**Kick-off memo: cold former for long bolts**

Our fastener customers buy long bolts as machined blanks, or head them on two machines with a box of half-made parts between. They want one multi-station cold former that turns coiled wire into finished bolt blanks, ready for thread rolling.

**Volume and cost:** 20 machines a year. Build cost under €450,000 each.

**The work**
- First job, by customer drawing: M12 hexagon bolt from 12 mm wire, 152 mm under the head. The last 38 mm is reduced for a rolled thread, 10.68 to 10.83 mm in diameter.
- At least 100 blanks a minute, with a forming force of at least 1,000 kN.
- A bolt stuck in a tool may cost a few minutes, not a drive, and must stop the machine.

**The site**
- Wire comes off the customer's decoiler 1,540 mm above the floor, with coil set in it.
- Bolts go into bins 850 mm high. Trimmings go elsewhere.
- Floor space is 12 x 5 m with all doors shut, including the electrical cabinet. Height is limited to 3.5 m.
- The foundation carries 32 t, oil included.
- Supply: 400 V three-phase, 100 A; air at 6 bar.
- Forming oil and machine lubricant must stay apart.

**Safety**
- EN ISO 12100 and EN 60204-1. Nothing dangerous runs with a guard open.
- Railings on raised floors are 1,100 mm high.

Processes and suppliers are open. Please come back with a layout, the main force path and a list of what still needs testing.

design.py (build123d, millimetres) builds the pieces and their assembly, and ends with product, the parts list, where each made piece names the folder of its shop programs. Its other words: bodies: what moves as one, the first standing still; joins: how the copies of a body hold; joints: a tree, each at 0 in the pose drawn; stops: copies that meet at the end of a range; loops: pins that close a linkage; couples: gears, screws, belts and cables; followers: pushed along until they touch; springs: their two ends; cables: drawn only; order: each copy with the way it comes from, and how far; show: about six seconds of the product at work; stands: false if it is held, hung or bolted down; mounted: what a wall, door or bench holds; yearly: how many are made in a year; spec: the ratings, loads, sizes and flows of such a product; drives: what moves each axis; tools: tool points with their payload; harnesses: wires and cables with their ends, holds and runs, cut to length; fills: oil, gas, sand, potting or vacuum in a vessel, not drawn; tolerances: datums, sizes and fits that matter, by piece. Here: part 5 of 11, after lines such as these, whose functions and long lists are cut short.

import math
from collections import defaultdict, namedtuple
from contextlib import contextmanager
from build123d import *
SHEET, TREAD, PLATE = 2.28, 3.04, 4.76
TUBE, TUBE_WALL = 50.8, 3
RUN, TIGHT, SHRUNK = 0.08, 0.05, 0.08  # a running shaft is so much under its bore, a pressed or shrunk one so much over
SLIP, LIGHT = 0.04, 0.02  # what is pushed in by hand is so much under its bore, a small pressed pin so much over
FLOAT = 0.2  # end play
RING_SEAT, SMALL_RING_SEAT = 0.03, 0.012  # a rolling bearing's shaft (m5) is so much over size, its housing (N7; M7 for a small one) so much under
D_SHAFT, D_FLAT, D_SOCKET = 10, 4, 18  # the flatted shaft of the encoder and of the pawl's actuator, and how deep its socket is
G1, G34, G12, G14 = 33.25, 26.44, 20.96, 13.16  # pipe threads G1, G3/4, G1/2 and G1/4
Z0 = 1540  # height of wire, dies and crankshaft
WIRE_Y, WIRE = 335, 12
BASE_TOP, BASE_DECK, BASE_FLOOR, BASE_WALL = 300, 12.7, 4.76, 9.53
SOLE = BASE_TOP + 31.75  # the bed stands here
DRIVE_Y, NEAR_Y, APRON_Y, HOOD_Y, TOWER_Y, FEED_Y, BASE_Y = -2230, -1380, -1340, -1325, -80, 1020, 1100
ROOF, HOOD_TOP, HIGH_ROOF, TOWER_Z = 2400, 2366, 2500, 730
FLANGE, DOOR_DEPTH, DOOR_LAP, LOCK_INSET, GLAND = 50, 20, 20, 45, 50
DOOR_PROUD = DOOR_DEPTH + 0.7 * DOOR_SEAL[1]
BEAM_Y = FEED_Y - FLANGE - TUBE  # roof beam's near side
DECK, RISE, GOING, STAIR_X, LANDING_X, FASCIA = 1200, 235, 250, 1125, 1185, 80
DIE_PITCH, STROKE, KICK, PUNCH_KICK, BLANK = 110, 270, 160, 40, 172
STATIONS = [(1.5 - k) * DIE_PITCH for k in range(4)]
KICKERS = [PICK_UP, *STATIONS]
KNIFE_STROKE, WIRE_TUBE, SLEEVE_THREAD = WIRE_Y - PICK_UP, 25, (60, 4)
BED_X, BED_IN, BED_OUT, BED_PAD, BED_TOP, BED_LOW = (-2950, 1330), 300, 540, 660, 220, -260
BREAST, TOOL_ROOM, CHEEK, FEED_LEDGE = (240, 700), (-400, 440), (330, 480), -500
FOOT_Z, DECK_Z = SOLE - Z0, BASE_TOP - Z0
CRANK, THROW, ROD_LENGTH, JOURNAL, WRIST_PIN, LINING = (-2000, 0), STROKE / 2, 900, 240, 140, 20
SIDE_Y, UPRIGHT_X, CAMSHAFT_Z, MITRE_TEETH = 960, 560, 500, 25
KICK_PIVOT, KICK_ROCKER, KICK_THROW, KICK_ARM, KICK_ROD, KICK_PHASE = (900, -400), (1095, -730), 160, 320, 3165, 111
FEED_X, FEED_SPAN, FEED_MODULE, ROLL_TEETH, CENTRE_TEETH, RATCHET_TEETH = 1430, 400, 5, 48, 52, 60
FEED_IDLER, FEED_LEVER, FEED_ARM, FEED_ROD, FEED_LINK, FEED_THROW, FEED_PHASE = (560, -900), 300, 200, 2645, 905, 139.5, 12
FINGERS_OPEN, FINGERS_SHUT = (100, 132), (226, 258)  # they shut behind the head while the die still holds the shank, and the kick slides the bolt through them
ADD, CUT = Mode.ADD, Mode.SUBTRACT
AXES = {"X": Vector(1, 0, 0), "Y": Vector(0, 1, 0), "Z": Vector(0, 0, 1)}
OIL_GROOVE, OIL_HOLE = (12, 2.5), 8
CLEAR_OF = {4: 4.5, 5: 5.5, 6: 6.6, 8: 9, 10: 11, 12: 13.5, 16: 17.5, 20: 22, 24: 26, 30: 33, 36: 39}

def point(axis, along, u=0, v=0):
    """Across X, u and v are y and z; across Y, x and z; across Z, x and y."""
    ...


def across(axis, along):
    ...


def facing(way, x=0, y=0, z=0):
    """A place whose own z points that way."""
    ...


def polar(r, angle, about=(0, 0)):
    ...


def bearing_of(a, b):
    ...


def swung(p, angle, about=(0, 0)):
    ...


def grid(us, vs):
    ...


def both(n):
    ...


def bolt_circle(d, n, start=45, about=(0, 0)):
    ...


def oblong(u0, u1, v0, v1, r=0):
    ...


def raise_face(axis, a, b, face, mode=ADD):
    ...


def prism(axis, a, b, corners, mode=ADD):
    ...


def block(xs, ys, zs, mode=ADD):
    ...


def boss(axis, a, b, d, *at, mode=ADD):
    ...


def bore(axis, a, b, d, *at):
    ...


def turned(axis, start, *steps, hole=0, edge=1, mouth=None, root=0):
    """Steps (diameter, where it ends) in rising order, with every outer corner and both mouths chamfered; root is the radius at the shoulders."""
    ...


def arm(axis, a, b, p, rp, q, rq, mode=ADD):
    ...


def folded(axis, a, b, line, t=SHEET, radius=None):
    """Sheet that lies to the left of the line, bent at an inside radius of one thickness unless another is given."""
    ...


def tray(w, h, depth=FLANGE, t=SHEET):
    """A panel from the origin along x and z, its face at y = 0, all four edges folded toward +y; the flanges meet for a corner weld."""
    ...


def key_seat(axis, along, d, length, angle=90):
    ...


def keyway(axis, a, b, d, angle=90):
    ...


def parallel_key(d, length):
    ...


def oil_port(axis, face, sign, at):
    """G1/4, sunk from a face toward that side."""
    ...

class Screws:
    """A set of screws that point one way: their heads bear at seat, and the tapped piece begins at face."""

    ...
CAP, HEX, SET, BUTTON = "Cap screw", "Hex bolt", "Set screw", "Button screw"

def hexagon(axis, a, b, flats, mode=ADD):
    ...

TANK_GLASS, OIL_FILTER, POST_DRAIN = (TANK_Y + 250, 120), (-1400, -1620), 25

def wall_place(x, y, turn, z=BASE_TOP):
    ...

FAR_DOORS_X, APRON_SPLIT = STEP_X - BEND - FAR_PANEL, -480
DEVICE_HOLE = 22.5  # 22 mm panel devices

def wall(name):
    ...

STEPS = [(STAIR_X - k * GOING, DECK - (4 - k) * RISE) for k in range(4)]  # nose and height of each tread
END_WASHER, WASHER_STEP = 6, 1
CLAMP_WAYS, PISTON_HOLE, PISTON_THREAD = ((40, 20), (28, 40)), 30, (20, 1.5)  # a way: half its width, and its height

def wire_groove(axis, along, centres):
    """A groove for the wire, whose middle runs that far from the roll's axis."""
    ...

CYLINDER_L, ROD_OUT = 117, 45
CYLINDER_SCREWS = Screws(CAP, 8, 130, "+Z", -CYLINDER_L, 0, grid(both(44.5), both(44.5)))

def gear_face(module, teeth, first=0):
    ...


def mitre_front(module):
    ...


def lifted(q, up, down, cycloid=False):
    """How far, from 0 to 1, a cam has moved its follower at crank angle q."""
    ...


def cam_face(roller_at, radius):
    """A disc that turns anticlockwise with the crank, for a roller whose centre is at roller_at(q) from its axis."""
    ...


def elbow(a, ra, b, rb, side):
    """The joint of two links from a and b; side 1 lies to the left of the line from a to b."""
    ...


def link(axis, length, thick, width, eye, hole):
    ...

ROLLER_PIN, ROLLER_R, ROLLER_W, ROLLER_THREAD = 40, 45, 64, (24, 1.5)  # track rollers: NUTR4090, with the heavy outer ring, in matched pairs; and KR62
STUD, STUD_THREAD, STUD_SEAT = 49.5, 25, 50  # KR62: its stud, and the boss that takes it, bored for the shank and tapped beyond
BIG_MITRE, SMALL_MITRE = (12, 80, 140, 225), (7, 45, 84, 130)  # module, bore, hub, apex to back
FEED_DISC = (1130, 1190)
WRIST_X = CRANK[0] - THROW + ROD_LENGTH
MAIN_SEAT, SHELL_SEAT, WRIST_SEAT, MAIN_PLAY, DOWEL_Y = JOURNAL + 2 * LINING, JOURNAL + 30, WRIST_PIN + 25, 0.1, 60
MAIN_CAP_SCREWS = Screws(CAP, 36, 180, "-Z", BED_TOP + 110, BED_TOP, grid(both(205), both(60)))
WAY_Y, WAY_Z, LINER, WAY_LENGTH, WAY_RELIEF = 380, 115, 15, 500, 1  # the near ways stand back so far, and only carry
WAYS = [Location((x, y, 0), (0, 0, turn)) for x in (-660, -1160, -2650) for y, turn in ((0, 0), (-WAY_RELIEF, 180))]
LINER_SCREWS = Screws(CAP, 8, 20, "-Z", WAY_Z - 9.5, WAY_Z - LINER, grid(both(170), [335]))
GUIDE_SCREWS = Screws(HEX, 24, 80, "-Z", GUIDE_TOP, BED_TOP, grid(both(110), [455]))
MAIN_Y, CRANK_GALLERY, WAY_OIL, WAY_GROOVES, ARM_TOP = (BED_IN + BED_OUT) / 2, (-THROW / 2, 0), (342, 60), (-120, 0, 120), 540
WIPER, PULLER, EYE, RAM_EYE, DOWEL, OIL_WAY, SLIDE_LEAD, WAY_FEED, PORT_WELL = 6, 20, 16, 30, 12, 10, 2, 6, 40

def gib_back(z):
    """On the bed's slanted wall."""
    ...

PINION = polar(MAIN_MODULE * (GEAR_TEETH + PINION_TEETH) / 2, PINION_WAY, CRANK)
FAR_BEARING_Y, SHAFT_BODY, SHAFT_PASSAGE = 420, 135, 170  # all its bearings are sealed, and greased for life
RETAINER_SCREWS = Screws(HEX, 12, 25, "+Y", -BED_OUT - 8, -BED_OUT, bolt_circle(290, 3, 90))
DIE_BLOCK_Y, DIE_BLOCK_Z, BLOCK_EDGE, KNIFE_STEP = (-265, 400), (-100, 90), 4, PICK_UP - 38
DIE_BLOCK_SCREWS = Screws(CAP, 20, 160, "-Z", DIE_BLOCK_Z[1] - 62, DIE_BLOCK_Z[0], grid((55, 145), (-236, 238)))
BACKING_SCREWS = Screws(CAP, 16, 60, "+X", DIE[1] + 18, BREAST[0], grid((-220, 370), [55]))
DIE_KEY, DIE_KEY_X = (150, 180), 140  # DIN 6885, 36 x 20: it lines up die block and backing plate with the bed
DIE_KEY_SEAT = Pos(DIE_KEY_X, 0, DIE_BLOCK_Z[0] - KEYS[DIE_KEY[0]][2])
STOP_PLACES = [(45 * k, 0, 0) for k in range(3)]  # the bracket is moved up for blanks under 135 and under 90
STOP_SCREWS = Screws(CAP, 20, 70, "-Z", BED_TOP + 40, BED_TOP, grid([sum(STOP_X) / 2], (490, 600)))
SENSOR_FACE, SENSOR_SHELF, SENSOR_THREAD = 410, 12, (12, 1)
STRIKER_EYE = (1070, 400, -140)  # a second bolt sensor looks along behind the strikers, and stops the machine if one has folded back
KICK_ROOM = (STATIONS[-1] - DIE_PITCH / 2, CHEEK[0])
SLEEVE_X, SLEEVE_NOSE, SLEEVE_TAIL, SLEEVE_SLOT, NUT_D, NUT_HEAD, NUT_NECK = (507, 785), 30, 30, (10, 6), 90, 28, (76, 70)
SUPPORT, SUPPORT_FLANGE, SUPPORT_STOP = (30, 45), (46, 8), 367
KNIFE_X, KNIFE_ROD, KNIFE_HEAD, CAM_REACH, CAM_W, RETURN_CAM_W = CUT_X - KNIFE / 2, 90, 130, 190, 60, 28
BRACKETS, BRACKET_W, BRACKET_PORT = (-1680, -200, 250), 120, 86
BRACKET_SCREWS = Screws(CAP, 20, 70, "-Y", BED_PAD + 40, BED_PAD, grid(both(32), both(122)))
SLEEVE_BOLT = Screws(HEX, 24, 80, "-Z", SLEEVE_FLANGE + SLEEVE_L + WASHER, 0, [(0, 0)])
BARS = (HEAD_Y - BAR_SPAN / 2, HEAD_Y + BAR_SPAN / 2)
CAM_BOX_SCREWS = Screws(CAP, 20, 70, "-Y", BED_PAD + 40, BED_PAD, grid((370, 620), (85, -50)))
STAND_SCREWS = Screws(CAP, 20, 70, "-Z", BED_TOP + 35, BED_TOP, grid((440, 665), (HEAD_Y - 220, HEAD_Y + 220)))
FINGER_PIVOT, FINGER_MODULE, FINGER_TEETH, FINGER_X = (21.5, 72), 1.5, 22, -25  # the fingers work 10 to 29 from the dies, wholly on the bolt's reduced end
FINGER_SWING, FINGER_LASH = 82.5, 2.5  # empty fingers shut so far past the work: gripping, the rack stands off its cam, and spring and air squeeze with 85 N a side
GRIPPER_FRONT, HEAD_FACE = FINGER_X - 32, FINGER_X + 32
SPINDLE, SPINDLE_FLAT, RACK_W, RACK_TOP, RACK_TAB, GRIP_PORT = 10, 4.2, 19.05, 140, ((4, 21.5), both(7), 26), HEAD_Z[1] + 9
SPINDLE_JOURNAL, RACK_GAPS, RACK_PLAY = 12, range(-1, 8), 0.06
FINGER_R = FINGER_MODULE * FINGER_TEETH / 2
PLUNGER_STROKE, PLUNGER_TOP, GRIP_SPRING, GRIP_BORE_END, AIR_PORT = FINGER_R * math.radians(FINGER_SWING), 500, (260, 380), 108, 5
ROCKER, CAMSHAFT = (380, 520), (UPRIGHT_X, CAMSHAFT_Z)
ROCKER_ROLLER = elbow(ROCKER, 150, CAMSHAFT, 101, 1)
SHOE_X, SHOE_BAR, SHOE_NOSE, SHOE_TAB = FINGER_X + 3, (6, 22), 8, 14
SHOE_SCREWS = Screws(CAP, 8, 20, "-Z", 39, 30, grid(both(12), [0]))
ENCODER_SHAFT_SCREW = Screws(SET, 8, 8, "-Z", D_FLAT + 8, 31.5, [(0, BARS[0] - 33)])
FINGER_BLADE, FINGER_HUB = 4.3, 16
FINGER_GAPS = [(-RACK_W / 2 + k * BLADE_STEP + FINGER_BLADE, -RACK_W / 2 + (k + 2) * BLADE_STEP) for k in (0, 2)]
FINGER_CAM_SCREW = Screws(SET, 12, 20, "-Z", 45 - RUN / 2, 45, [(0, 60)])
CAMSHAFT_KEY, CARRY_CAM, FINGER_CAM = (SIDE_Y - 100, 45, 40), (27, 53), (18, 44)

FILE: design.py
def make_finger():
    (y, z), width = FINGER_PIVOT, both(RACK_W / 2)
    notch, lip = WIRE / 2 * math.sqrt(2), 2.5  # on the reduced end the vees close 0.7 degrees further, within the lash
    with BuildPart() as finger:  # two blades on one hub; those of its mate and of its neighbour, which are turned round, pass between them
        raise_face("X", *width, gear_face(FINGER_MODULE, FINGER_TEETH, 180))
        prism("X", *width, [(0, 0), *[polar(40, 180 + k * 360 / FINGER_TEETH) for k in (1.5, 6, 11, 15.5)]], CUT)
        boss("X", *width, 2 * FINGER_R - 2.5 * FINGER_MODULE)
        jaw = [(13, 66), (14.5, 42, 20), (lip, 11), (lip, notch - lip), (notch, 0), (lip, lip - notch), (lip, -7.5), (13, -7.5, 3), (19, 12), (34, 66)]
        prism("X", *width, [(*swung((c[0] - y, c[1] - z), -FINGER_LASH), *c[2:]) for c in jaw])
        for start, end in FINGER_GAPS:
            with BuildSketch(across("X", start)):
                Circle(100)
                Rectangle(FINGER_HUB, FINGER_HUB, mode=CUT)
            extrude(amount=end - start, mode=CUT)
        bore("X", *width, SPINDLE)
        block(width, both(SPINDLE / 2), (SPINDLE_FLAT, SPINDLE / 2))
    return finger.part


def make_finger_spindle():
    with BuildPart() as spindle:  # the fingers turn it by its flat; they sit in retaining compound, as a press fit could crack their hard hubs
        turned("X", GRIPPER_FRONT - 3, (18, GRIPPER_FRONT - 0.1), (SPINDLE_JOURNAL - SLIP, FINGER_X - RACK_W / 2), (SPINDLE - SLIP, FINGER_X + RACK_W / 2), edge=0.3)
        block((FINGER_X - RACK_W / 2, FINGER_X + RACK_W), both(SPINDLE), (SPINDLE_FLAT, SPINDLE), CUT)
    return spindle.part


def make_finger_rocker():
    nose, seat = SHOE_X - ROCKER[0], PLUNGER_TOP + 30 - ROCKER[1]
    roller = (ROCKER_ROLLER[0] - ROCKER[0], ROCKER_ROLLER[1] - ROCKER[1])
    with BuildPart() as rocker:
        boss("Y", *both((DIE_PITCH - FLOAT) / 2), 76)
        arm("Y", *both(15), (0, 0), 34, roller, 24)
        prism("Y", *both(15), [(0, -32), (0, 36), (nose + 40, seat + 28), (nose - 24, seat + 28, 4), (nose - 24, seat), (nose + 50, seat)])
        boss("Y", 15 - STUD_SEAT, 15, 50, roller)
        bore("Y", *both(DIE_PITCH), 50)
        bore("Y", 15 - STUD_SEAT, 15, ROLLER_THREAD[0], roller)
        with Locations((nose, 0, seat - 30)):
            SHOE_SCREWS.clear(20)
    return rocker.part


def make_rocker_shoe():
    half, (inner, outer) = DIE_PITCH / 2 + 12, SHOE_BAR
    with BuildPart() as shoe:  # wide enough for the head's whole travel
        prism("Y", -half, half, [(inner, 0, SHOE_NOSE), (outer, 0, SHOE_NOSE), (outer, SHOE_TAB), (inner, SHOE_TAB)])
        prism("Z", SHOE_TAB, SHOE_SCREWS.face, [(c[0], s * c[1], *c[2:]) for s in (1, -1) for c in [(outer, half), (inner, half), (inner, 15, 8), (-outer, 15)][::s]])
        SHOE_SCREWS.tap(SHOE_SCREWS.face - SHOE_TAB)
    return shoe.part


def make_finger_rocker_shaft():
    with BuildPart() as shaft:
        turned("Y", BARS[0] - 25, (40 + TIGHT, BARS[0] + 25), (40 - RUN, BARS[1] + 25))
    return shaft.part


def make_finger_camshaft():
    with BuildPart() as shaft:
        turned("Y", BARS[0] - 40, (63, BARS[0] - 25 - FLOAT), (50 - RUN, SIDE_Y - SMALL_MITRE[3]), (45 + TIGHT, SIDE_Y - mitre_front(7)))
        key_seat("Y", *CAMSHAFT_KEY)
        bore("Y", BARS[0] - 40, BARS[0] - 40 + D_SOCKET, D_SHAFT)  # for the encoder
        ENCODER_SHAFT_SCREW.tap(2 * ENCODER_SHAFT_SCREW.face)
    return shaft.part


ROCKER_SWING = math.degrees(PLUNGER_STROKE / (ROCKER[0] - SHOE_X + 15))


def make_finger_cam():
    def roller_at(q):
        x, z = swung(ROCKER_ROLLER, ROCKER_SWING * lifted(q, FINGERS_OPEN, FINGERS_SHUT), ROCKER)
        return x - CAMSHAFT[0], z - CAMSHAFT[1]

    with BuildPart() as cam:  # each is turned on the shaft to time its fingers: later for a shorter blank
        raise_face("Y", *FINGER_CAM, cam_face(roller_at, 31))
        boss("Y", FINGER_CAM[1], 76, 90)
        bore("Y", FINGER_CAM[0], 76, 50)
        FINGER_CAM_SCREW.tap()
    return cam.part


# ---------------------------------------------------------------- wire feed

FEED_R = FEED_MODULE * ROLL_TEETH / 2
PINCH = 1  # the empty pass is so much under the wire, which lifts the yoke off its seat and takes the cylinder's whole force
FEED_ROLLS = (FEED_X - FEED_SPAN / 2, FEED_X + FEED_SPAN / 2)
RATCHET = (FEED_X, -FEED_R - math.sqrt((FEED_MODULE * (ROLL_TEETH + CENTRE_TEETH) / 2) ** 2 - (FEED_SPAN / 2) ** 2))
FEED_BOX, FEED_TOP, YOKE_HALF, YOKE_LIFT, YOKE_SEAT, YOKE_WAY, TONGUE = (380, 580), 260, 280, 5, -10, (450, 510), 20
FEED_GEAR_Y, RATCHET_Y, ARM_PLANE = (590, 635), (635, 680), (680 + FLOAT, 730 + FLOAT)
FEED_SHAFT, ROLL_HOLE, GEAR_HOLE, RATCHET_RIM = 50, 25, 36, (RATCHET_Y[0] + 4, RATCHET_Y[1] - 1)
FEED_KEYS = [(y, FEED_SHAFT, 40) for y in (WIRE_Y + 12, FEED_GEAR_Y[1] - 27)]
RATCHET_KEYS = [FEED_KEYS[1], (sum(RATCHET_Y) / 2, FEED_SHAFT, 40)]
IDLER_KEYS = [(y - 25, FEED_SHAFT, 40, 0) for y in (ARM_PLANE[1], FEED_DISC[1])]
T_SLOT, LEAST_THROW = ((28, 0, 18), (46, 18, 38)), 60  # DIN 650: width, top and floor
RATCHET_R, RATCHET_DEPTH, PAWL_PIVOT, PAWL_LIFT = 150, 5, polar(180, 115), 6
PAWL_ACTUATOR, ACTUATOR_SCREWS = facing("+Y", *point("Y", ARM_PLANE[1], *PAWL_PIVOT)), Screws(CAP, 5, 35, "-Z", 25, 0, bolt_circle(48, 2))
PAWL_SPINDLE, PAWL_FLAT = 25, (-75, -52, 11)  # the flat: from, to and height
PAWL_SHAFT_SCREW = Screws(SET, 8, 8, "-Z", D_FLAT + 8, PAWL_SPINDLE / 2, [(0, -11)])
PAWL_SCREW = Screws(SET, 8, 8, "+X", PAWL_PIVOT[0] - PAWL_FLAT[2] - 8, PAWL_PIVOT[0] - 23, [(ARM_PLANE[0] - 12.5, PAWL_PIVOT[1])])
FEED_BOX_SCREWS = Screws(HEX, 24, 80, "+Z", FEED_LEDGE - 45, FEED_LEDGE, grid((1085, 1190, 1295), [535]))
FEED_BRIDGE_SCREWS = Screws(CAP, 16, 60, "-Z", FEED_TOP + 38.1, FEED_TOP, grid((FEED_X - 312, FEED_X + 312), (410, 550)))
FEED_CYLINDER = facing("-Z", FEED_X, sum(FEED_BOX) / 2, FEED_TOP + 38.1)
ROLL_END = Screws(CAP, 10, 25, "+Y", WIRE_Y - 22 + WASHER_STEP - END_WASHER, WIRE_Y - 20, [(0, 0)])
RATCHET_END = ARM_PLANE[1] + FLOAT - WASHER_STEP
ARM_END = Screws(CAP, 10, 25, "-Y", RATCHET_END + END_WASHER, RATCHET_END, [(0, 0)])
IDLER_Y = (ARM_PLANE[1] + FLOAT, FEED_DISC[1] - 50 - FLOAT)
IDLER_SCREWS = Screws(CAP, 16, 60, "-Z", DECK_Z + 28, DECK_Z, grid((FEED_IDLER[0] - 135, FEED_IDLER[0] + 135), (IDLER_Y[0] + 50, IDLER_Y[1] - 50)))


def feed_pins(q):
    pin = polar(FEED_THROW, FEED_PHASE - q, CRANK)
    lever = elbow(pin, FEED_ROD, FEED_IDLER, FEED_LEVER, 1)
    return pin, lever, elbow(lever, FEED_LINK, RATCHET, FEED_ARM, -1)


def make_feed_crank():
    with BuildPart() as disc:  # the pin is set along its T-slot for the length of feed
        arm("Y", *FEED_DISC, (0, 0), 60, (150, 0), 50)
        bore("Y", *FEED_DISC, 60)
        keyway("Y", *FEED_DISC, 60, 180)
        for width, top, floor in T_SLOT:
            arm("Y", FEED_DISC[1] - floor, FEED_DISC[1] - top, (LEAST_THROW, 0), width / 2, (240, 0), width / 2, CUT)
    return disc.part


def make_feed_t_nut():
    with BuildPart() as nut:
        block(both(22), both(22), (-36, -18))
        block(both(22), both(13.8), (-18, -1))
        bore("Z", -36, 0, 24)
    return nut.part


def make_feed_rod():
    return link("Y", FEED_ROD, 31.75, 60, 90, 50)


def make_feed_link():
    return link("Y", FEED_LINK, 31.75, 50, 84, 50)


def make_feed_lever():
    with BuildPart() as lever:
        arm("Y", -50, 0, (0, 0), 52, (FEED_LEVER, 0), 36)
        bore("Y", -50, 0, FEED_SHAFT)
        keyway("Y", -50, 0, FEED_SHAFT, 0)
        bore("Y", -50, 0, SLEEVE_BOLT.d, (FEED_LEVER, 0))
    return lever.part


def make_idler_shaft():
    with BuildPart() as shaft:
        turned("Y", ARM_PLANE[0], (FEED_SHAFT + TIGHT, ARM_PLANE[1]), (60 - RUN, FEED_DISC[1] - 50), (FEED_SHAFT + TIGHT, FEED_DISC[1]))
        for seat in IDLER_KEYS:
            key_seat("Y", *seat)
    return shaft.part


def make_idler_pedestal():
    x, z = FEED_IDLER
    with BuildPart() as pedestal:
        prism("Z", DECK_Z, DECK_Z + 28, oblong(x - 165, x + 165, IDLER_Y[0] + 10, IDLER_Y[1] - 10, 25))
        boss("Y", *IDLER_Y, 116, FEED_IDLER)
        block((x - 12, x + 12), (IDLER_Y[0] + 30, IDLER_Y[1] - 30), (DECK_Z, z))
        for y in (IDLER_Y[0] + 20, IDLER_Y[1] - 45):
            prism("Y", y, y + 25, [(x - 110, DECK_Z), (x + 110, DECK_Z), (x + 50, z), (x - 50, z)])
        bore("Y", *IDLER_Y, 70, FEED_IDLER)
        IDLER_SCREWS.clear()
    return pedestal.part


def make_feed_box():
    x0, x1 = FEED_X - YOKE_HALF, FEED_X + YOKE_HALF
    shafts = [RATCHET, *grid(FEED_ROLLS, [-FEED_R])]
    with BuildPart() as box:
        prism("Y", *FEED_BOX, [(1045, FEED_LEDGE), (BED_X[1], FEED_LEDGE), (x1 + 60, -230, 60), (x1 + 60, FEED_TOP), (x1, FEED_TOP), (x1, YOKE_SEAT), (x0, YOKE_SEAT), (x0, FEED_TOP),
                               (x0 - 60, FEED_TOP), (x0 - 60, -370, 40), (1045, -430, 20)])
        for face, floor in ((FEED_BOX[0], FEED_BOX[0] + 80), (FEED_BOX[1], FEED_BOX[1] - 80)):
            prism("Y", face, floor, [(x0 - 20, -430, 25), (BED_X[1], -430, 25), (x1 + 20, -200, 25), (x1 + 20, -50, 25), (x0 - 20, -50, 25)], CUT)
        boss("Y", *FEED_BOX, 150, *shafts)
        block((x0 - TONGUE, x1 + TONGUE), YOKE_WAY, (YOKE_SEAT, FEED_TOP), CUT)
        bore("Y", *FEED_BOX, 70, *shafts)
        x, y, z = STRIKER_EYE
        arm("Y", FEED_BOX[0], y, (x, z), 16, (x0 - 50, z), 25)
        bore("Y", FEED_BOX[0], y, SENSOR_THREAD[0], (x, z))
        FEED_BOX_SCREWS.tap()
        FEED_BRIDGE_SCREWS.tap()
        with Locations(point("Y", 0, *RATCHET)):
            BRAKE_ANCHOR.tap()
    return box.part


def make_feed_yoke():
    seat = FEED_TOP + 38.1 - ROD_OUT
    with BuildPart() as yoke:
        block((FEED_X - YOKE_HALF + RUN, FEED_X + YOKE_HALF - RUN), FEED_BOX, (30, 210))
        block((FEED_X - YOKE_HALF - TONGUE + 1, FEED_X + YOKE_HALF + TONGUE - 1), (YOKE_WAY[0] + RUN / 2, YOKE_WAY[1] - RUN / 2), (YOKE_SEAT, FEED_TOP - YOKE_LIFT))
        prism("Y", *FEED_BOX, oblong(FEED_X - 125, FEED_X + 125, 65, 175, 30), CUT)
        bore("Y", *FEED_BOX, 70, *grid(FEED_ROLLS, [FEED_R]))
        bore("Z", seat, FEED_TOP, 32, (FEED_X, sum(FEED_BOX) / 2))
        bore("Z", seat - 32, seat, PISTON_THREAD[0], (FEED_X, sum(FEED_BOX) / 2))
    return yoke.part


def make_feed_bridge():
    with BuildPart() as bridge:
        block((FEED_X - YOKE_HALF - 60, FEED_X + YOKE_HALF + 60), FEED_BOX, (FEED_TOP, FEED_TOP + 38.1))
        FEED_BRIDGE_SCREWS.clear()
        with Locations(FEED_CYLINDER):
            bore("Z", 0, 40, 30)
            CYLINDER_SCREWS.tap()
    return bridge.part


def make_feed_shaft():
    with BuildPart() as shaft:
        turned("Y", WIRE_Y - 20, (FEED_SHAFT - LIGHT, FEED_BOX[0] - FLOAT), (60 - RUN, FEED_BOX[1] + FLOAT), (FEED_SHAFT + TIGHT, FEED_GEAR_Y[1]))
        for seat in FEED_KEYS:
            key_seat("Y", *seat)
        ROLL_END.tap()
    return shaft.part


def make_feed_roll():
    with BuildPart() as roll:
        turned("Y", WIRE_Y - 22, (2 * FEED_R - 4, WIRE_Y + 22), (90, FEED_BOX[0] - FLOAT), hole=FEED_SHAFT)
        wire_groove("Y", WIRE_Y, FEED_R + PINCH / 2)
        bore("Y", WIRE_Y - 22, WIRE_Y + 22, ROLL_HOLE, *bolt_circle(150, 4))
        keyway("Y", WIRE_Y - 22, FEED_BOX[0], FEED_SHAFT)
    return roll.part


def feed_gear(teeth):
    with BuildPart() as gear:
        raise_face("Y", *FEED_GEAR_Y, gear_face(FEED_MODULE, teeth))
        boss("Y", FEED_BOX[1] + FLOAT, FEED_GEAR_Y[0], 90)
        bore("Y", FEED_BOX[1], FEED_GEAR_Y[1], FEED_SHAFT)
        bore("Y", *FEED_GEAR_Y, GEAR_HOLE, *bolt_circle(150, 6, 0))
        keyway("Y", FEED_BOX[1], FEED_GEAR_Y[1], FEED_SHAFT)
    return gear.part


def make_roll_gear():
    return feed_gear(ROLL_TEETH)


def make_centre_gear():
    return feed_gear(CENTRE_TEETH)


def make_ratchet_shaft():
    with BuildPart() as shaft:  # its head is the brake drum
        turned("Y", FEED_BOX[0] - 42, (114, FEED_BOX[0] - FLOAT), (60 - RUN, FEED_BOX[1] + FLOAT), (FEED_SHAFT + TIGHT, RATCHET_Y[1]), (FEED_SHAFT - RUN, ARM_END.face))
        for seat in RATCHET_KEYS:
            key_seat("Y", *seat)
        ARM_END.tap()
    return shaft.part


def make_ratchet_wheel():
    with BuildPart() as wheel:
        step, root = 360 / RATCHET_TEETH, RATCHET_R - RATCHET_DEPTH
        prism("Y", *RATCHET_RIM, [polar(r, 90 - k * step - land) for k in range(RATCHET_TEETH) for r, land in ((root, -step / 2), (root, 0), (RATCHET_R, 0), (RATCHET_R, 0.6))])
        boss("Y", *RATCHET_Y, 90)
        bore("Y", *RATCHET_Y, FEED_SHAFT)
        keyway("Y", *RATCHET_Y, FEED_SHAFT)
    return wheel.part


RATCHET_ARM_WAY = bearing_of(RATCHET, feed_pins(0)[2])


def make_ratchet_arm():
    with BuildPart() as lever:
        arm("Y", *ARM_PLANE, (0, 0), 46, polar(FEED_ARM, RATCHET_ARM_WAY), 36)
        arm("Y", *ARM_PLANE, (0, 0), 44, PAWL_PIVOT, 33)
        boss("Y", *ARM_PLANE, 124)
        fillet([edge for edge in lever.edges().filter_by(Axis.Y) if edge.is_interior], 15)
        bore("Y", *ARM_PLANE, 60)
        bore("Y", *ARM_PLANE, SLEEVE_BOLT.d, polar(FEED_ARM, RATCHET_ARM_WAY))
        bore("Y", *ARM_PLANE, PAWL_SPINDLE, PAWL_PIVOT)
        bore("Y", ARM_PLANE[1] - 6, ARM_PLANE[1], 32, PAWL_PIVOT)
        with Locations(PAWL_ACTUATOR):
            ACTUATOR_SCREWS.tap()
    return lever.part

def make_pawl():
    root = RATCHET_R - RATCHET_DEPTH
    span = (ARM_PLANE[0] - 25 + FLOAT / 2, ARM_PLANE[0] - FLOAT / 2)
    with BuildPart() as pawl:
        prism("Y", *span, [(-0.1, root + 0.6), (-0.1, root + 14), (-22, 178, 20), (PAWL_PIVOT[0], 183), (PAWL_PIVOT[0], 146), (-30, 159, 20)])
        boss("Y", *span, 46, PAWL_PIVOT)
        fillet([edge for edge in pawl.edges().filter_by(Axis.Y) if abs(math.dist((edge.center().X, edge.center().Z), PAWL_PIVOT) - 23) < 0.01 and 0 < edge.center().X - PAWL_PIVOT[0] < 22], 8)
        bore("Y", *span, PAWL_SPINDLE, PAWL_PIVOT)
        PAWL_SCREW.tap(14)
    return pawl.part


def pawl_spindle_blank():
    with BuildPart() as blank:
        turned("Y", PAWL_FLAT[0], (PAWL_SPINDLE - SLIP, FLOAT / 2 - 6), (31, -FLOAT), edge=0.5)
    return blank.part


def make_pawl_spindle():
    tip, end, height = PAWL_FLAT
    with BuildPart() as spindle:
        add(pawl_spindle_blank())
        block(both(PAWL_SPINDLE), (tip, end), (height, PAWL_SPINDLE), CUT)
        bore("Y", -D_SOCKET, 0, D_SHAFT)
        PAWL_SHAFT_SCREW.tap(PAWL_SPINDLE)
    return spindle.part


def make_pawl_actuator():
    with BuildPart() as body:
        turned("Z", 0, (63, 45), hole=10.1)
        with Locations(*PAWL_PORTS):
            block((-10, 5), both(5), (-10, 0))  # elbows in its M5 ports
        hose_fitting(PAWL_HOSE, *PAWL_PORTS)
        ACTUATOR_SCREWS.clear(20)
    return body.part


def make_pawl_actuator_shaft():
    with BuildPart() as shaft:
        turned("Z", -16, (D_SHAFT - LIGHT, 45), edge=0.5)
        block((D_FLAT, D_SHAFT), both(D_SHAFT), (-16, -2), CUT)
    return shaft.part


# ---------------------------------------------------------------- bed

SKIRT, FOOT, BED_BOLT_Y = (430, 470), (380, 600), 565
KNIFE_BUSH, SLEEVE_MOUTH, SLEEVE_FLOOR, PIN_PASSAGE = 105, BREAST[1] - 100, 375, 37
WAY_SEATS = (BED_X[0], -2380), (-1430, TOOL_ROOM[0] + 20)
GIB_WALL = [(-y - WAY_RELIEF, z) for y, z in map(gib_back, (BED_TOP, WAY_Z - LINER))]
BED_BORES = [(SHAFT_PASSAGE, -BED_OUT, BED_OUT, PINION), (225, -BED_OUT, 80 - BED_OUT, PINION), (250 - RING_SEAT, -BED_OUT, 68 - BED_OUT, PINION),
             (215, BED_OUT, FAR_BEARING_Y - 3, PINION), (KNIFE_BUSH, BED_PAD, TOOL_ROOM[1], (KNIFE_X, 0)),
             (90, *both(CHEEK[1]), KICK_PIVOT), (140, *both(CHEEK[1]), KICK_ROCKER)]  # diameter, mouth, floor and place
BED_SCREWS = Screws(HEX, 24, 80, "-Z", FOOT_Z + 50, FOOT_Z, grid(range(-2800, 1300, 800), both(BED_BOLT_Y)))
KNIFE_PORT = (KNIFE_X, (TOOL_ROOM[1] + BED_PAD) / 2)
DISTRIBUTOR, OUTLETS = facing("-X", BED_X[0], 0, -235), [24 * k - 132 for k in range(12)]
DISTRIBUTOR_SCREWS = Screws(CAP, 8, 20, "-Z", 8, 0, grid([0], both(160)))
CHUTE_X, CHUTE_END, CHUTE_SLOPE, CHUTE_SIDE = (-270, 10), (-1560, 305), 22, 70


def make_bed():
    x0, x1 = BED_X
    with BuildPart() as bed:
        for s in (-1, 1):
            prism("Y", s * BED_IN, s * BED_OUT, [(x0, BED_TOP), (x0, BED_LOW, 40), (-2760, -610, 100), (-2380, -610, 100), (-2150, -400, 100), (-1750, -400, 100),
                                                 (-1560, BED_LOW, 100), (BREAST[1], BED_LOW), (BREAST[1], BED_TOP)])  # side beam
            for span in ((-2880, -2330), (-1560, -1360), (-1110, -590)) + (((-510, 160),) if s < 0 else ()):
                prism("Y", s * SKIRT[0], s * BED_OUT, oblong(*span, BED_LOW + 60, 110, 50), CUT)
            block((x0, BREAST[1]), (s * SKIRT[0], s * SKIRT[1]), (FOOT_Z, BED_LOW + 10))
            block(BED_X, (s * FOOT[0], s * FOOT[1]), (FOOT_Z, FOOT_Z + 50))
            for x in range(-2400, 500, 800):
                prism("X", x + 60, x + 95, [(s * SKIRT[0], FOOT_Z), (s * (FOOT[1] - 10), FOOT_Z), (s * (BED_OUT - 10), BED_LOW + 10), (s * SKIRT[0], BED_LOW + 10)])
            for window in ((-2220, -1640, -1060, -520), (-1400, -830, -1060, -380), (CHUTE_X[0] - 60, CHUTE_X[1] + 35, -950, -560)):
                prism("Y", s * SKIRT[0], s * SKIRT[1], oblong(*window, 70), CUT)
            prism("Y", s * CHEEK[0], s * CHEEK[1], [(BREAST[1] - 60, FOOT_Z), (x1, FOOT_Z), (x1, FEED_LEDGE), (1035, FEED_LEDGE), (990, -300, 60), (BREAST[1] - 60, BED_LOW + 20)])
            prism("Y", s * CHEEK[0], s * CHEEK[1], [(720, -1100, 50), (x1 - 80, -1100, 50), (x1 - 80, -880, 50), (950, -880, 50), (950, -560, 50), (720, -560, 50)], CUT)
        for x, top in ((x0, -50), (-1540, -420), (-560, -230), (BREAST[1] - 100, -300)):  # cross walls
            block((x, x + 40), both(SKIRT[0]), (FOOT_Z + 60, top))
            prism("X", x, x + 40, oblong(*both(260), FOOT_Z + 200, min(top - 140, -420), 100), CUT)
        block(BREAST, both(BED_IN), (-330, BED_TOP))
        block((15, BREAST[0]), both(BED_IN), (-330, DIE_BLOCK_Z[0]))
        prism("Z", BED_LOW, BED_TOP, [(-580, BED_OUT), (BREAST[1], BED_OUT), (BREAST[1], BED_PAD, 20), (-440, BED_PAD, 60)])
        prism("Y", BED_OUT, BED_PAD, oblong(BRACKETS[0] - 70, BRACKETS[0] + 70, *both(160), 20))
        block((1045, x1), (CHEEK[0], FEED_BOX[1]), (FEED_BOX_SCREWS.seat, FEED_LEDGE))
        boss("Y", -CHEEK[0], KICK_ROOM[0], 140, KICK_PIVOT)
        boss("Y", -CHEEK[0], KICK_ROOM[0], 200, KICK_ROCKER)
        prism("Z", DIE_BLOCK_Z[0], BED_TOP, [(TOOL_ROOM[0], 0), (BREAST[0], 0), (BREAST[0], TOOL_ROOM[1], 25), (TOOL_ROOM[0], TOOL_ROOM[1], 40)], CUT)
        for span in WAY_SEATS:
            prism("X", *span, [*GIB_WALL, *grid([WAY_Y + LINER], (WAY_Z - LINER, BED_TOP))], CUT)
        arm("Y", *both(BED_OUT), CRANK, MAIN_SEAT / 2, (CRANK[0], 400), MAIN_SEAT / 2, CUT)
        for d, mouth, floor, at in BED_BORES:
            bore("Y", mouth, floor, d, at)
        bore("Y", -BED_OUT, -BED_IN, WRIST_PIN + 10, (WRIST_X, 0))  # the wrist pin goes in here
        bore("X", SLEEVE_MOUTH, BREAST[1], NUT_NECK[0] + 2, *grid(KICKERS, [0]))
        bore("X", SLEEVE_FLOOR, SLEEVE_MOUTH, SLEEVE_THREAD[0], *grid(KICKERS, [0]))
        bore("X", BREAST[0], SLEEVE_FLOOR, PIN_PASSAGE, *grid(KICKERS, [0]))
        bore("X", BREAST[0], SUPPORT_STOP, SUPPORT_FLANGE[0], *grid(STATIONS, [0]))
        bore("X", *BREAST, WIRE_TUBE, (WIRE_Y, 0))
        with Locations(DIE_KEY_SEAT):
            add(parallel_key(*DIE_KEY), mode=CUT)
        with Locations(*WAYS):
            LINER_SCREWS.tap()
            GUIDE_SCREWS.tap()
            y, z = WAY_OIL
            bore("Y", SKIRT[0], BED_OUT, PORT_WELL, (0, z))
            oil_port("Y", SKIRT[0], -1, (0, z))
            bore("Y", y - 8, SKIRT[0], OIL_HOLE, (0, z))
            bore("Z", z, WAY_Z, WAY_FEED, (0, y))
        with Locations(*[(CRANK[0], y, 0) for y in both(MAIN_Y)]):
            MAIN_CAP_SCREWS.tap()
        with Locations(*[(x, 0, 0) for x in BRACKETS]):
            BRACKET_SCREWS.tap()
        with Locations(point("Y", 0, *PINION)):
            RETAINER_SCREWS.tap()
        oil_port("Z", BED_TOP, -1, KNIFE_PORT)
        bore("Z", 0, BED_TOP, OIL_WAY, KNIFE_PORT)
        with Locations(DISTRIBUTOR):
            DISTRIBUTOR_SCREWS.tap()
        with Locations(Pos(0, 0, -Z0) * BONDS["Bed"]):
            BOND_SCREW.tap()
        with Locations(*STOP_PLACES):
            STOP_SCREWS.tap()
        for screws in (DIE_BLOCK_SCREWS, BACKING_SCREWS, CAM_BOX_SCREWS, STAND_SCREWS):
            screws.tap()
        BED_SCREWS.clear()
        FEED_BOX_SCREWS.clear()
    return bed.part


def make_sole_bar():
    with BuildPart() as bar:
        block(BED_X, (-165, 38.2), (0, SOLE - BASE_TOP))
        bore("Z", 0, SOLE - BASE_TOP, BED_SCREWS.d, *{(x, 0) for x, y in BED_SCREWS.at})
    return bar.part


# ---------------------------------------------------------------- chute, inner deck, oil and air

CHUTE_LENGTH, SCRAP_CHUTE = 1950, (420, 1420)
DRAIN_HOLE, DRAIN_PITCH, DRAIN_ROW, DRAIN_ROWS = 6, 10, 760, 18
CHUTE_SECTION = [(CHUTE_X[0], CHUTE_SIDE), (CHUTE_X[0], 0), (CHUTE_X[1], 0), (CHUTE_X[1], CHUTE_SIDE)]
CHUTE = Location((0, *CHUTE_END), (CHUTE_SLOPE, 0, 0))
CHUTE_BEARER, BEARER, BEARER_LAP = (-1150, -620), 6.35, 55
SCRAP_BIN = 380, 185, 110  # length, width and depth
INNER_X, INNER_Y, INNER_TOP = (-725, 680), (-1246, -541), BASE_TOP + STEPS[3][1] - PLATE  # the setter stands here; it fills the hoods' doorway
INNER_LEGS = grid((INNER_X[0] + 15, INNER_X[1] - 15 - TUBE), (INNER_Y[0] + 2 * PLATE, -665))
DECK_GUARD, GUARD_STOP = (665, 1000), (480, 800)  # the panel at each end, and its stop button
DECK_GUARDS = [wall_place(INNER_X[0] + FLANGE, INNER_Y[0] + 10, 90, INNER_TOP), wall_place(INNER_X[1] - FLANGE, INNER_Y[0] + 10 + DECK_GUARD[0], 270, INNER_TOP)]
COOLANT_PUMP, OIL_PUMP, RECEIVER = (1180, -1120), (-1560, -1850), (-3750, 300)
PUMP_SCREWS = Screws(CAP, 8, 20, "-Z", 12, 0, bolt_circle(160, 2))
FILTER_SCREWS = Screws(CAP, 8, 20, "-Z", 10, 0, grid(both(58), [0]))
RECEIVER_SCREWS = Screws(CAP, 10, 25, "-Z", 4, 0, grid(both(110), both(200)))
DECK_OPENINGS = [(-2850, 1250, -360, 360), (-2200, -1100, -1100, -660), (-2600, -1340, 660, 1150), (-700, -300, 660, 1150), (40, 330, 660, 1150), (800, 1280, 670, 900),
                 (-4000, -3100, -660, -150), (CHUTE_X[0] + 5, CHUTE_X[1] - 5, CHUTE_BEARER[0] - 30, CHUTE_BEARER[1] - 10)]


def on_deck(screws, at=(0, 0)):
    return Screws(screws.kind, screws.d, screws.length, "-Z", BASE_TOP, BASE_TOP, [(x + at[0], y + at[1]) for x, y in screws.at])


DECK_SCREWS = [on_deck(IDLER_SCREWS), on_deck(PUMP_SCREWS, COOLANT_PUMP), on_deck(RECEIVER_SCREWS, RECEIVER)]
LID_SCREWS = [on_deck(PUMP_SCREWS, OIL_PUMP), on_deck(FILTER_SCREWS, OIL_FILTER)]


def make_part_chute():
    with BuildPart() as chute:
        folded("Y", 0, CHUTE_LENGTH, CHUTE_SECTION, TREAD)
        with BuildSketch():  # a screen: the forming oil drains back into the base, and the trimmings, 8 x 11, slide on with the bolts
            for row in range(DRAIN_ROWS):
                with Locations((sum(CHUTE_X) / 2, DRAIN_ROW + row * DRAIN_PITCH)), GridLocations(DRAIN_PITCH, 0, 26 - row % 2, 1):
                    Circle(DRAIN_HOLE / 2)
        extrude(amount=TREAD, mode=CUT)
    return chute.part


def make_scrap_chute():
    with BuildPart() as chute:  # short blanks and coil ends drop at the knife, and leave on the far side
        folded("Y", *SCRAP_CHUTE, CHUTE_SECTION, TREAD)
    return chute.part


def make_inner_deck():
    (near, far), low = INNER_Y, INNER_TOP - FASCIA
    with BuildPart() as deck:  # open at its ends, as the kick drive rod swings close under it
        folded("X", *INNER_X, [(far, low), (far, INNER_TOP), (near, INNER_TOP), (near, low)], PLATE)
    return deck.part


def make_deck_guard():
    with BuildPart() as guard:
        tray(*DECK_GUARD)
        bore("Y", 0, SHEET, DEVICE_HOLE, GUARD_STOP)
    return guard.part


def chute_floor(y):
    return CHUTE_END[1] + (y - CHUTE_END[0]) * math.tan(math.radians(CHUTE_SLOPE))


def make_scrap_bin():
    length, width, depth = SCRAP_BIN
    with BuildPart() as pan:  # lifted out through the far doors; oil runs off at its corners
        tray(length, width, depth)
        arm("X", 0, length, (depth - 30, width / 2 - 35), 14, (depth - 30, width / 2 + 35), 14, CUT)
    return pan.part


def make_chute_bearer():
    with BuildPart() as bearer:
        prism("X", 0, BEARER, [*grid(CHUTE_BEARER, [BASE_TOP]), *[(y, chute_floor(y) + BEARER_LAP) for y in CHUTE_BEARER[::-1]]])
    return bearer.part


def make_chute_panel():
    with BuildPart() as panel:
        wall("Chute panel")
        prism("Y", 0, FLANGE, oblong(CHUTE_X[0] - 5 - APRON_SPLIT, CHUTE_X[1] + 5 - APRON_SPLIT, -10, chute_floor(APRON_Y) - BASE_TOP + CHUTE_SIDE + 15, 4), CUT)
    return panel.part


def immersion_pump(motor, height, foot):
    with BuildPart() as pump:
        turned("Z", -270, (foot, -220), (60, 0), (180, 12), (110, 70), (motor, height), edge=2)
        boss("X", 0, 95, 50, (0, 40))
        bore("X", 80, 95, G34, (0, 40))  # G3/4 outlet
        block(both(40), (0, motor / 2 + 40), (110, 190))
        PUMP_ROOM.build()
        PUMP_SCREWS.clear()
    return pump.part


def make_coolant_pump():
    return immersion_pump(138, 250, 136)


def make_oil_pump():
    return immersion_pump(138, 300, 100)


def make_oil_filter():
    with BuildPart() as unit:  # its bowl unscrews upward
        prism("Z", 0, 10, oblong(*both(72), *both(25), 8))
        prism("Z", 0, 75, oblong(*both(45), *both(50), 10))
        turned("Z", 75, (84, 270), edge=8)
        hexagon("Z", 270, 285, 27)
        for side in (-1, 1):
            bore("Y", side * 34, side * 50, G34, (0, 40))  # G3/4
        FILTER_SCREWS.clear()
    return unit.part


def make_oil_distributor():
    with BuildPart() as unit:
        block(both(45), both(175), (0, 35))
        with Locations(*grid([0], OUTLETS)):
            block(both(40), both(11), (35, 70))
        boss("Z", 35, 100, 27, (28, 160))  # pressure switch
        m12_socket(OIL_SOCKET)
        DISTRIBUTOR_SCREWS.clear(27)
    return unit.part


FITTING = 26


def make_tube_fitting():
    with BuildPart() as fitting:  # ISO 8434-1, G1/4
        turned("Z", -12, (G14, 0), (12, 14), edge=0.5)
        hexagon("Z", 0, 7, 19)
        hexagon("Z", 12, FITTING, 14)
        bore("Z", -12, FITTING, 4)
    return fitting.part


def make_air_receiver():
    with BuildPart() as vessel:
        for y in both(200):
            block(both(130), (y - 25, y + 25), (0, 4))
            block(both(80), (y - 3, y + 3), (0, 100))
        boss("Y", *both(370), 276, (0, 190))
        fillet(vessel.edges().filter_by(GeomType.CIRCLE).filter_by(lambda e: abs(e.center().Y) > 369), 90)
        boss("Z", 300, 345, 34, (0, -150), (0, 150))
        with Locations(*grid([0], both(150))):
            block(both(17), both(19), (340, 380))  # an elbow and a tee
        for hose, place in RECEIVER_PORTS.items():
            hose_fitting(hose, place)
        RECEIVER_SCREWS.clear()
    return vessel.part


# ---------------------------------------------------------------- locks, switches, valves and boxes

MAGNET_X, TAB = 100, (70, 36)
TONGUE_SCREW = Screws(BUTTON, 5, 10, "+Z", -24.1, -24, [(0, 0)])
MAGNET_SCREWS = Screws(CAP, 5, 35, "+Z", -30, 0, grid(both(22), [27]))
BOARD = facing("-Y", -3450, -1900, BASE_TOP)  # behind the window door
BOARD_UNITS = {"Terminal box": (-180, 300), "Air service unit": (80, 400), "Clutch valve": (260, 400)}
UNIT_SCREWS = Screws(BUTTON, 5, 10, "-Z", 4, 0, grid(both(70), [0]))
FRONT_BOX, WORK_LAMP = facing("-Y", 1210, FEED_Y - SHEET, 1900), facing("-Z", -150, BEAM_Y + 10, ROOF - SHEET - 2 * TUBE)
VALVES = facing("-Y", 1000, FEED_Y - SHEET, 1560)
FEED_SIDE_UNITS = ("Terminal box", FRONT_BOX), ("Valve terminal", VALVES)
WALL_GLANDS = {"Chute panel": facing("-Y", 760, APRON_Y, 400), "Feed side panel": facing("+Y", 1300, FEED_Y, 400)}
ENCODER = facing("-Y", *point("Y", BARS[0] - 25, *CAMSHAFT))
ENCODER_SCREWS = Screws(BUTTON, 5, 10, "-Z", 3, 0, grid([0], both(44)))
BRAKE_Y = FEED_BOX[0] - 30
BRAKE_ANCHOR, BRAKE_CLAMP = Screws(CAP, 12, 60, "+Y", BRAKE_Y, FEED_BOX[0], [(0, 240)]), Screws(CAP, 12, 60, "-X", 26, -7, [(BRAKE_Y + 15, -92)])


def make_door_lock():
    with BuildPart() as housing:
        turned("Z", -20, (22, 0), (28, 5), hole=12.1, edge=0.5)
        bore("Z", 0, 5, 17)
    return housing.part


def make_lock_spindle():
    with BuildPart() as spindle:
        turned("Z", -20.1, (12, 0.1), (16.8, 4), edge=0.3)
        block(both(4), both(4), (TONGUE_SCREW.face, -20))
        block(both(1), both(6), (1, 4), CUT)
        TONGUE_SCREW.tap()
    return spindle.part


def make_lock_tongue():
    back = -DOOR_PROUD - SHEET - PLATE - FLOAT / 2
    with BuildPart() as tongue:
        prism("Y", *both(9), [(-10, -20.1), (12, -20.1), (20, back), (39, back), (39, back - 4), (18, back - 4), (10, TONGUE_SCREW.seat), (-10, TONGUE_SCREW.seat)])
        block(both(4), both(4), (-30, -20), CUT)
        for side in (-1, 1):  # these ramps draw the door onto its seal
            prism("X", 21, 39, [(side * 3, back), (side * 9, back), (side * 9, back - 2.5)], CUT)
    return tongue.part


def guard_switch(face):
    with BuildPart() as switch:
        prism("Z", -30, 0, oblong(*both(32), face, 42, 3))
        MAGNET_SCREWS.clear()
    return switch.part


def make_door_magnet():
    with BuildPart() as magnet:
        add(guard_switch(FLOAT - DOOR_PROUD))
        m12_socket(MAGNET_SOCKET)
    return magnet.part


def make_hood_switch():
    return guard_switch(10)


def make_switch_tab():
    with BuildPart() as tab:
        block(both(TAB[0] / 2), (0, TAB[1]), (0, PLATE))
        MAGNET_SCREWS.tap(PLATE)
    return tab.part


def make_service_board():
    with BuildPart() as board:
        folded("Y", 0, 550, [(-350, -90), (-350, -PLATE), (350, -PLATE), (350, -90)], PLATE)
        for name, at in BOARD_UNITS.items():
            with Locations(at):
                unit_screws(name).tap(PLATE)
    return board.part


def make_work_lamp():
    with BuildPart() as lamp:  # its slanted face looks at the dies
        prism("X", *both(180), [(-20, 0), (20, 0), (20, 8), (7, 30), (-20, 30, 4)])
        m12_socket(LAMP_SOCKET)
        UNIT_SCREWS.clear(26)
    return lamp.part


def air_unit(w, h, depth):
    block(both(80), both(15), (0, 4))
    prism("Z", 0, depth, oblong(*both(w / 2), *both(h / 2), 5))
    UNIT_SCREWS.clear()


def make_air_service_unit():
    with BuildPart() as unit:
        air_unit(120, 60, 80)
        boss("Y", -140, 0, 52, (-30, 45), (30, 45))
        boss("Y", 0, 85, 42, (-30, 45))
        bore("X", -60, -46, G12, (0, 45))  # G1/2 for the shop's air
        m12_socket(AIR_SOCKET)
        hose_fitting(RECEIVER_HOSE, SERVICE_PORT)
    return unit.part


def make_clutch_valve():
    with BuildPart() as valve:
        air_unit(110, 110, 100)
        boss("Y", 0, 115, 40, (-25, 50), (25, 50))
        boss("Y", -150, 0, 56, (0, 50))  # silencer
        m12_socket(*CLUTCH_SOCKETS.values())
        hose_fitting(CLUTCH_HOSE, *CLUTCH_PORTS)
    return valve.part


def make_valve_terminal():
    with BuildPart() as valves:
        air_unit(120, 130, 35)
        with GridLocations(VALVE_PITCH, 0, len(VALVE_NAMES), 1):
            block(both(10), both(55), (35, 85))
        m12_socket(VALVES_SOCKET)
        hose_fitting(SUPPLY_HOSE, SUPPLY_PORT)
        hose_fitting(AIR_HOSE, *GAUGE_PORTS)
        for name, ports in VALVE_PORTS.items():
            hose_fitting(PAWL_HOSE if name == "pawl" else AIR_HOSE, *ports)
    return valves.part


def make_tank_valve():
    with BuildPart() as valve:
        turned("Z", -14, (G1, 0), (42, 20), (54, 65), (42, 90), hole=25)
        boss("Y", 20, 55, 16, (0, 42))
        block(both(10), (50, 55), (32, 160))
    return valve.part


def make_encoder():
    with BuildPart() as case:
        turned("Z", 0, (100, 3), (74, 22), (58, 70), edge=0.5)
        bore("Z", 0, 18, 68)
        bore("Z", 0, 50, 10.1)
        bore("Y", 0, 40, 9, (0, 8))  # the key reaches the set screw here
        m12_socket(ENCODER_SOCKET)
        ENCODER_SCREWS.clear()
    return case.part


def make_encoder_shaft():
    with BuildPart() as shaft:
        turned("Z", 0, (D_SHAFT - LIGHT, 49.9), edge=0.5)
        block(both(D_SHAFT), (D_FLAT, D_SHAFT), (0, 15), CUT)
    return shaft.part


def make_feed_brake():
    span, ear, slit = (BRAKE_Y, FEED_BOX[0]), BRAKE_CLAMP.seat, -BRAKE_CLAMP.face
    with BuildPart() as brake:  # it drags on the drum, so that the wire neither overruns nor runs back
        boss("Y", *span, 150)
        arm("Y", *span, (0, 0), 45, BRAKE_ANCHOR.at[0], 18)
        prism("Y", *span, oblong(*both(ear), -110, 0, 4))
        fillet([edge for edge in brake.edges().filter_by(Axis.Y) if abs(math.hypot(edge.center().X, edge.center().Z) - 75) < 0.01 and 20 < abs(edge.center().X) < 50], 8)
        bore("Y", *span, 114)
        block(both(slit), span, (-110, 0), CUT)
        BRAKE_ANCHOR.clear()
        BRAKE_CLAMP.clear()
        BRAKE_CLAMP.tap(ear - slit)
    return brake.part


# ---------------------------------------------------------------- what carries the wiring

# Oil-proof cables and hoses: what is ordered, and its diameter
Lead = namedtuple("Lead", "kind d")
MAINS_CABLE, MOTOR_CABLE, SMALL_MOTOR_CABLE = Lead("4x50 PUR cable", 33), Lead("4x35 screened PUR cable", 33), Lead("4x1.5 PUR cable", 8)
POWER_TRUNK, POWER_LINK = Lead("18x1.5 PUR cable", 16), Lead("12x1.5 PUR cable", 13)
CONTROL_TRUNK, CONTROL_LINK = Lead("34x0.75 grey PUR cable", 16), Lead("21x0.75 grey PUR cable", 13)
DATA_CABLE, BUS_CABLE = Lead("8x0.25 screened grey PUR cable in twisted pairs", 8), Lead("2x0.25 screened grey robot cable, twisted pair", 5)
GUARD_CABLE, SENSOR_CABLE = Lead("8x0.25 grey PUR cable", 6), Lead("4x0.34 grey PUR cable", 5)
STOP_CABLE, LAMP_CABLE, PANEL_CABLE = Lead("4x0.5 grey PUR cable", 6), Lead("2x0.5 grey PUR cable", 5), Lead("4x0.34 grey robot cable", 5)
PAWL_HOSE, AIR_HOSE, SUPPLY_HOSE = Lead("blue PU hose 4x2.5", 4), Lead("blue PU hose 6x4", 6), Lead("blue PU hose 12x8", 12)
RECEIVER_HOSE, CLUTCH_HOSE = Lead("blue rubber air hose 19x12.5", 19), Lead("blue rubber air hose 26x19", 26)
FLOOR_CONDUIT, STOP_CONDUIT = Lead("conduit 25", 33.5), Lead("conduit 8", 11.4)

GLANDS = {12: (6.5, 15, 19), 16: (9, 20, 22), 20: (13, 24, 24), 25: (17, 29, 28), 50: (35, 55, 44)}  # thread: thickest cable, spanner size, height
GLAND_PITCH, GLAND_TAIL, GLAND_PLAY, GLAND_NUT, GLAND_NUT_FLATS = 1.5, 10, 0.5, 6, 60
SOCKET, SOCKET_H = 12, 12  # M12 x 1, on sensors, switches and valves
PUSH_IN, HOSE_TAIL = 16, 40  # so far a fitting stands out of its port
CABLE_TRAY, CABLE_TRAY_L, LANE, TIE_END, TIE_SLOT, TIE_BRIDGE = (150, 20), 580, 35, 40, (12, 5), 14
TIE_STATIONS = TIE_END, CABLE_TRAY_L / 2, CABLE_TRAY_L - TIE_END
LACING_L, LACING_SQUARE, LACING_BEND, LACING_FOOT = 400, 7.94, 13, 80
LACING_RISE = LACING_SQUARE / 2 + 2 * LACING_BEND
LACING_END = [(LACING_FOOT, LACING_SQUARE / 2), (0, LACING_SQUARE / 2, LACING_BEND), (0, LACING_RISE, LACING_BEND)]
LACING_BOW = LACING_END + [(LACING_L - x, *rest) for x, *rest in LACING_END[::-1]]


def toward(way):
    return AXES[way[1]] * int(way[0] + "1")


def aimed(at, along, out):
    """A place whose own x and z point those ways."""
    return Plane(at, toward(along), toward(out)).location


def gland_thread(lead):
    return min(size for size, (thickest, *_) in GLANDS.items() if thickest >= lead.d)


def cable_gland(lead, tail=GLAND_TAIL):
    size = gland_thread(lead)
    _, flats, height = GLANDS[size]
    with BuildPart() as body:  # tightened on its cable
        turned("Z", -tail, *[(size, 0)] * bool(tail), (flats - 2, height), hole=lead.d, edge=0.5)
        hexagon("Z", 0, height / 4, flats)
        bore("Z", 0, height, lead.d)
    return body.part


def gland(lead):
    """One that comes with a bought unit, in the wall whose face is z = 0."""
    add(cable_gland(lead, 0))
    bore("Z", -4, 0, lead.d + 1)


def m12_socket(*places):
    with Locations(*places):
        boss("Z", -2, SOCKET_H, SOCKET)


def fitting_length(hose):
    return PUSH_IN if hose.d <= SUPPLY_HOSE.d else HOSE_TAIL


def hose_fitting(hose, *places):
    """Push-in up to 12."""
    with BuildPart(mode=Mode.PRIVATE) as fitting:
        hexagon("Z", -2, 0.4 * fitting_length(hose), hose.d + 6)
        boss("Z", 0, fitting_length(hose), hose.d + 4)
    with Locations(*places):
        add(fitting.part)


class TerminalRoom(namedtuple("TerminalRoom", "place lead size stud")):
    """In a motor or switch, behind its gland: z points out along the cable, y toward the lid. A motor has a board with studs."""

    def build(self):
        w, h, depth = self.size
        with Locations(self.place):
            block(both(w / 2), both(h / 2), (-depth, -3), CUT)
            if self.stud:
                block(both(w / 2), (-h / 2, -self.stud), (-depth, 5 * self.stud - depth))
            gland(self.lead)


def tie_slots(*places):
    """A tie goes round the bridge between each pair; the cable runs along the place's x."""
    with Locations(*[place * Pos(0, y) for place, y in grid(places, both((TIE_BRIDGE + TIE_SLOT[1]) / 2))]):
        Box(*TIE_SLOT, 3 * SHEET, mode=CUT)


def make_cable_tray():
    (near, far), depth = both(CABLE_TRAY[0] / 2), CABLE_TRAY[1]
    with BuildPart() as channel:  # three lanes: 400 V, air and signals
        folded("X", 0, CABLE_TRAY_L, [(near, depth), (near, 0), (far, 0), (far, depth)])
        tie_slots(*[Pos(*at) for at in grid(TIE_STATIONS, (-LANE, 0, LANE))])
        bore("Z", 0, SHEET, CLEAR_OF[8], *grid((2 * TIE_END, CABLE_TRAY_L - 2 * TIE_END), [0]))  # oil drains here; on the floor, they take anchors
    return channel.part
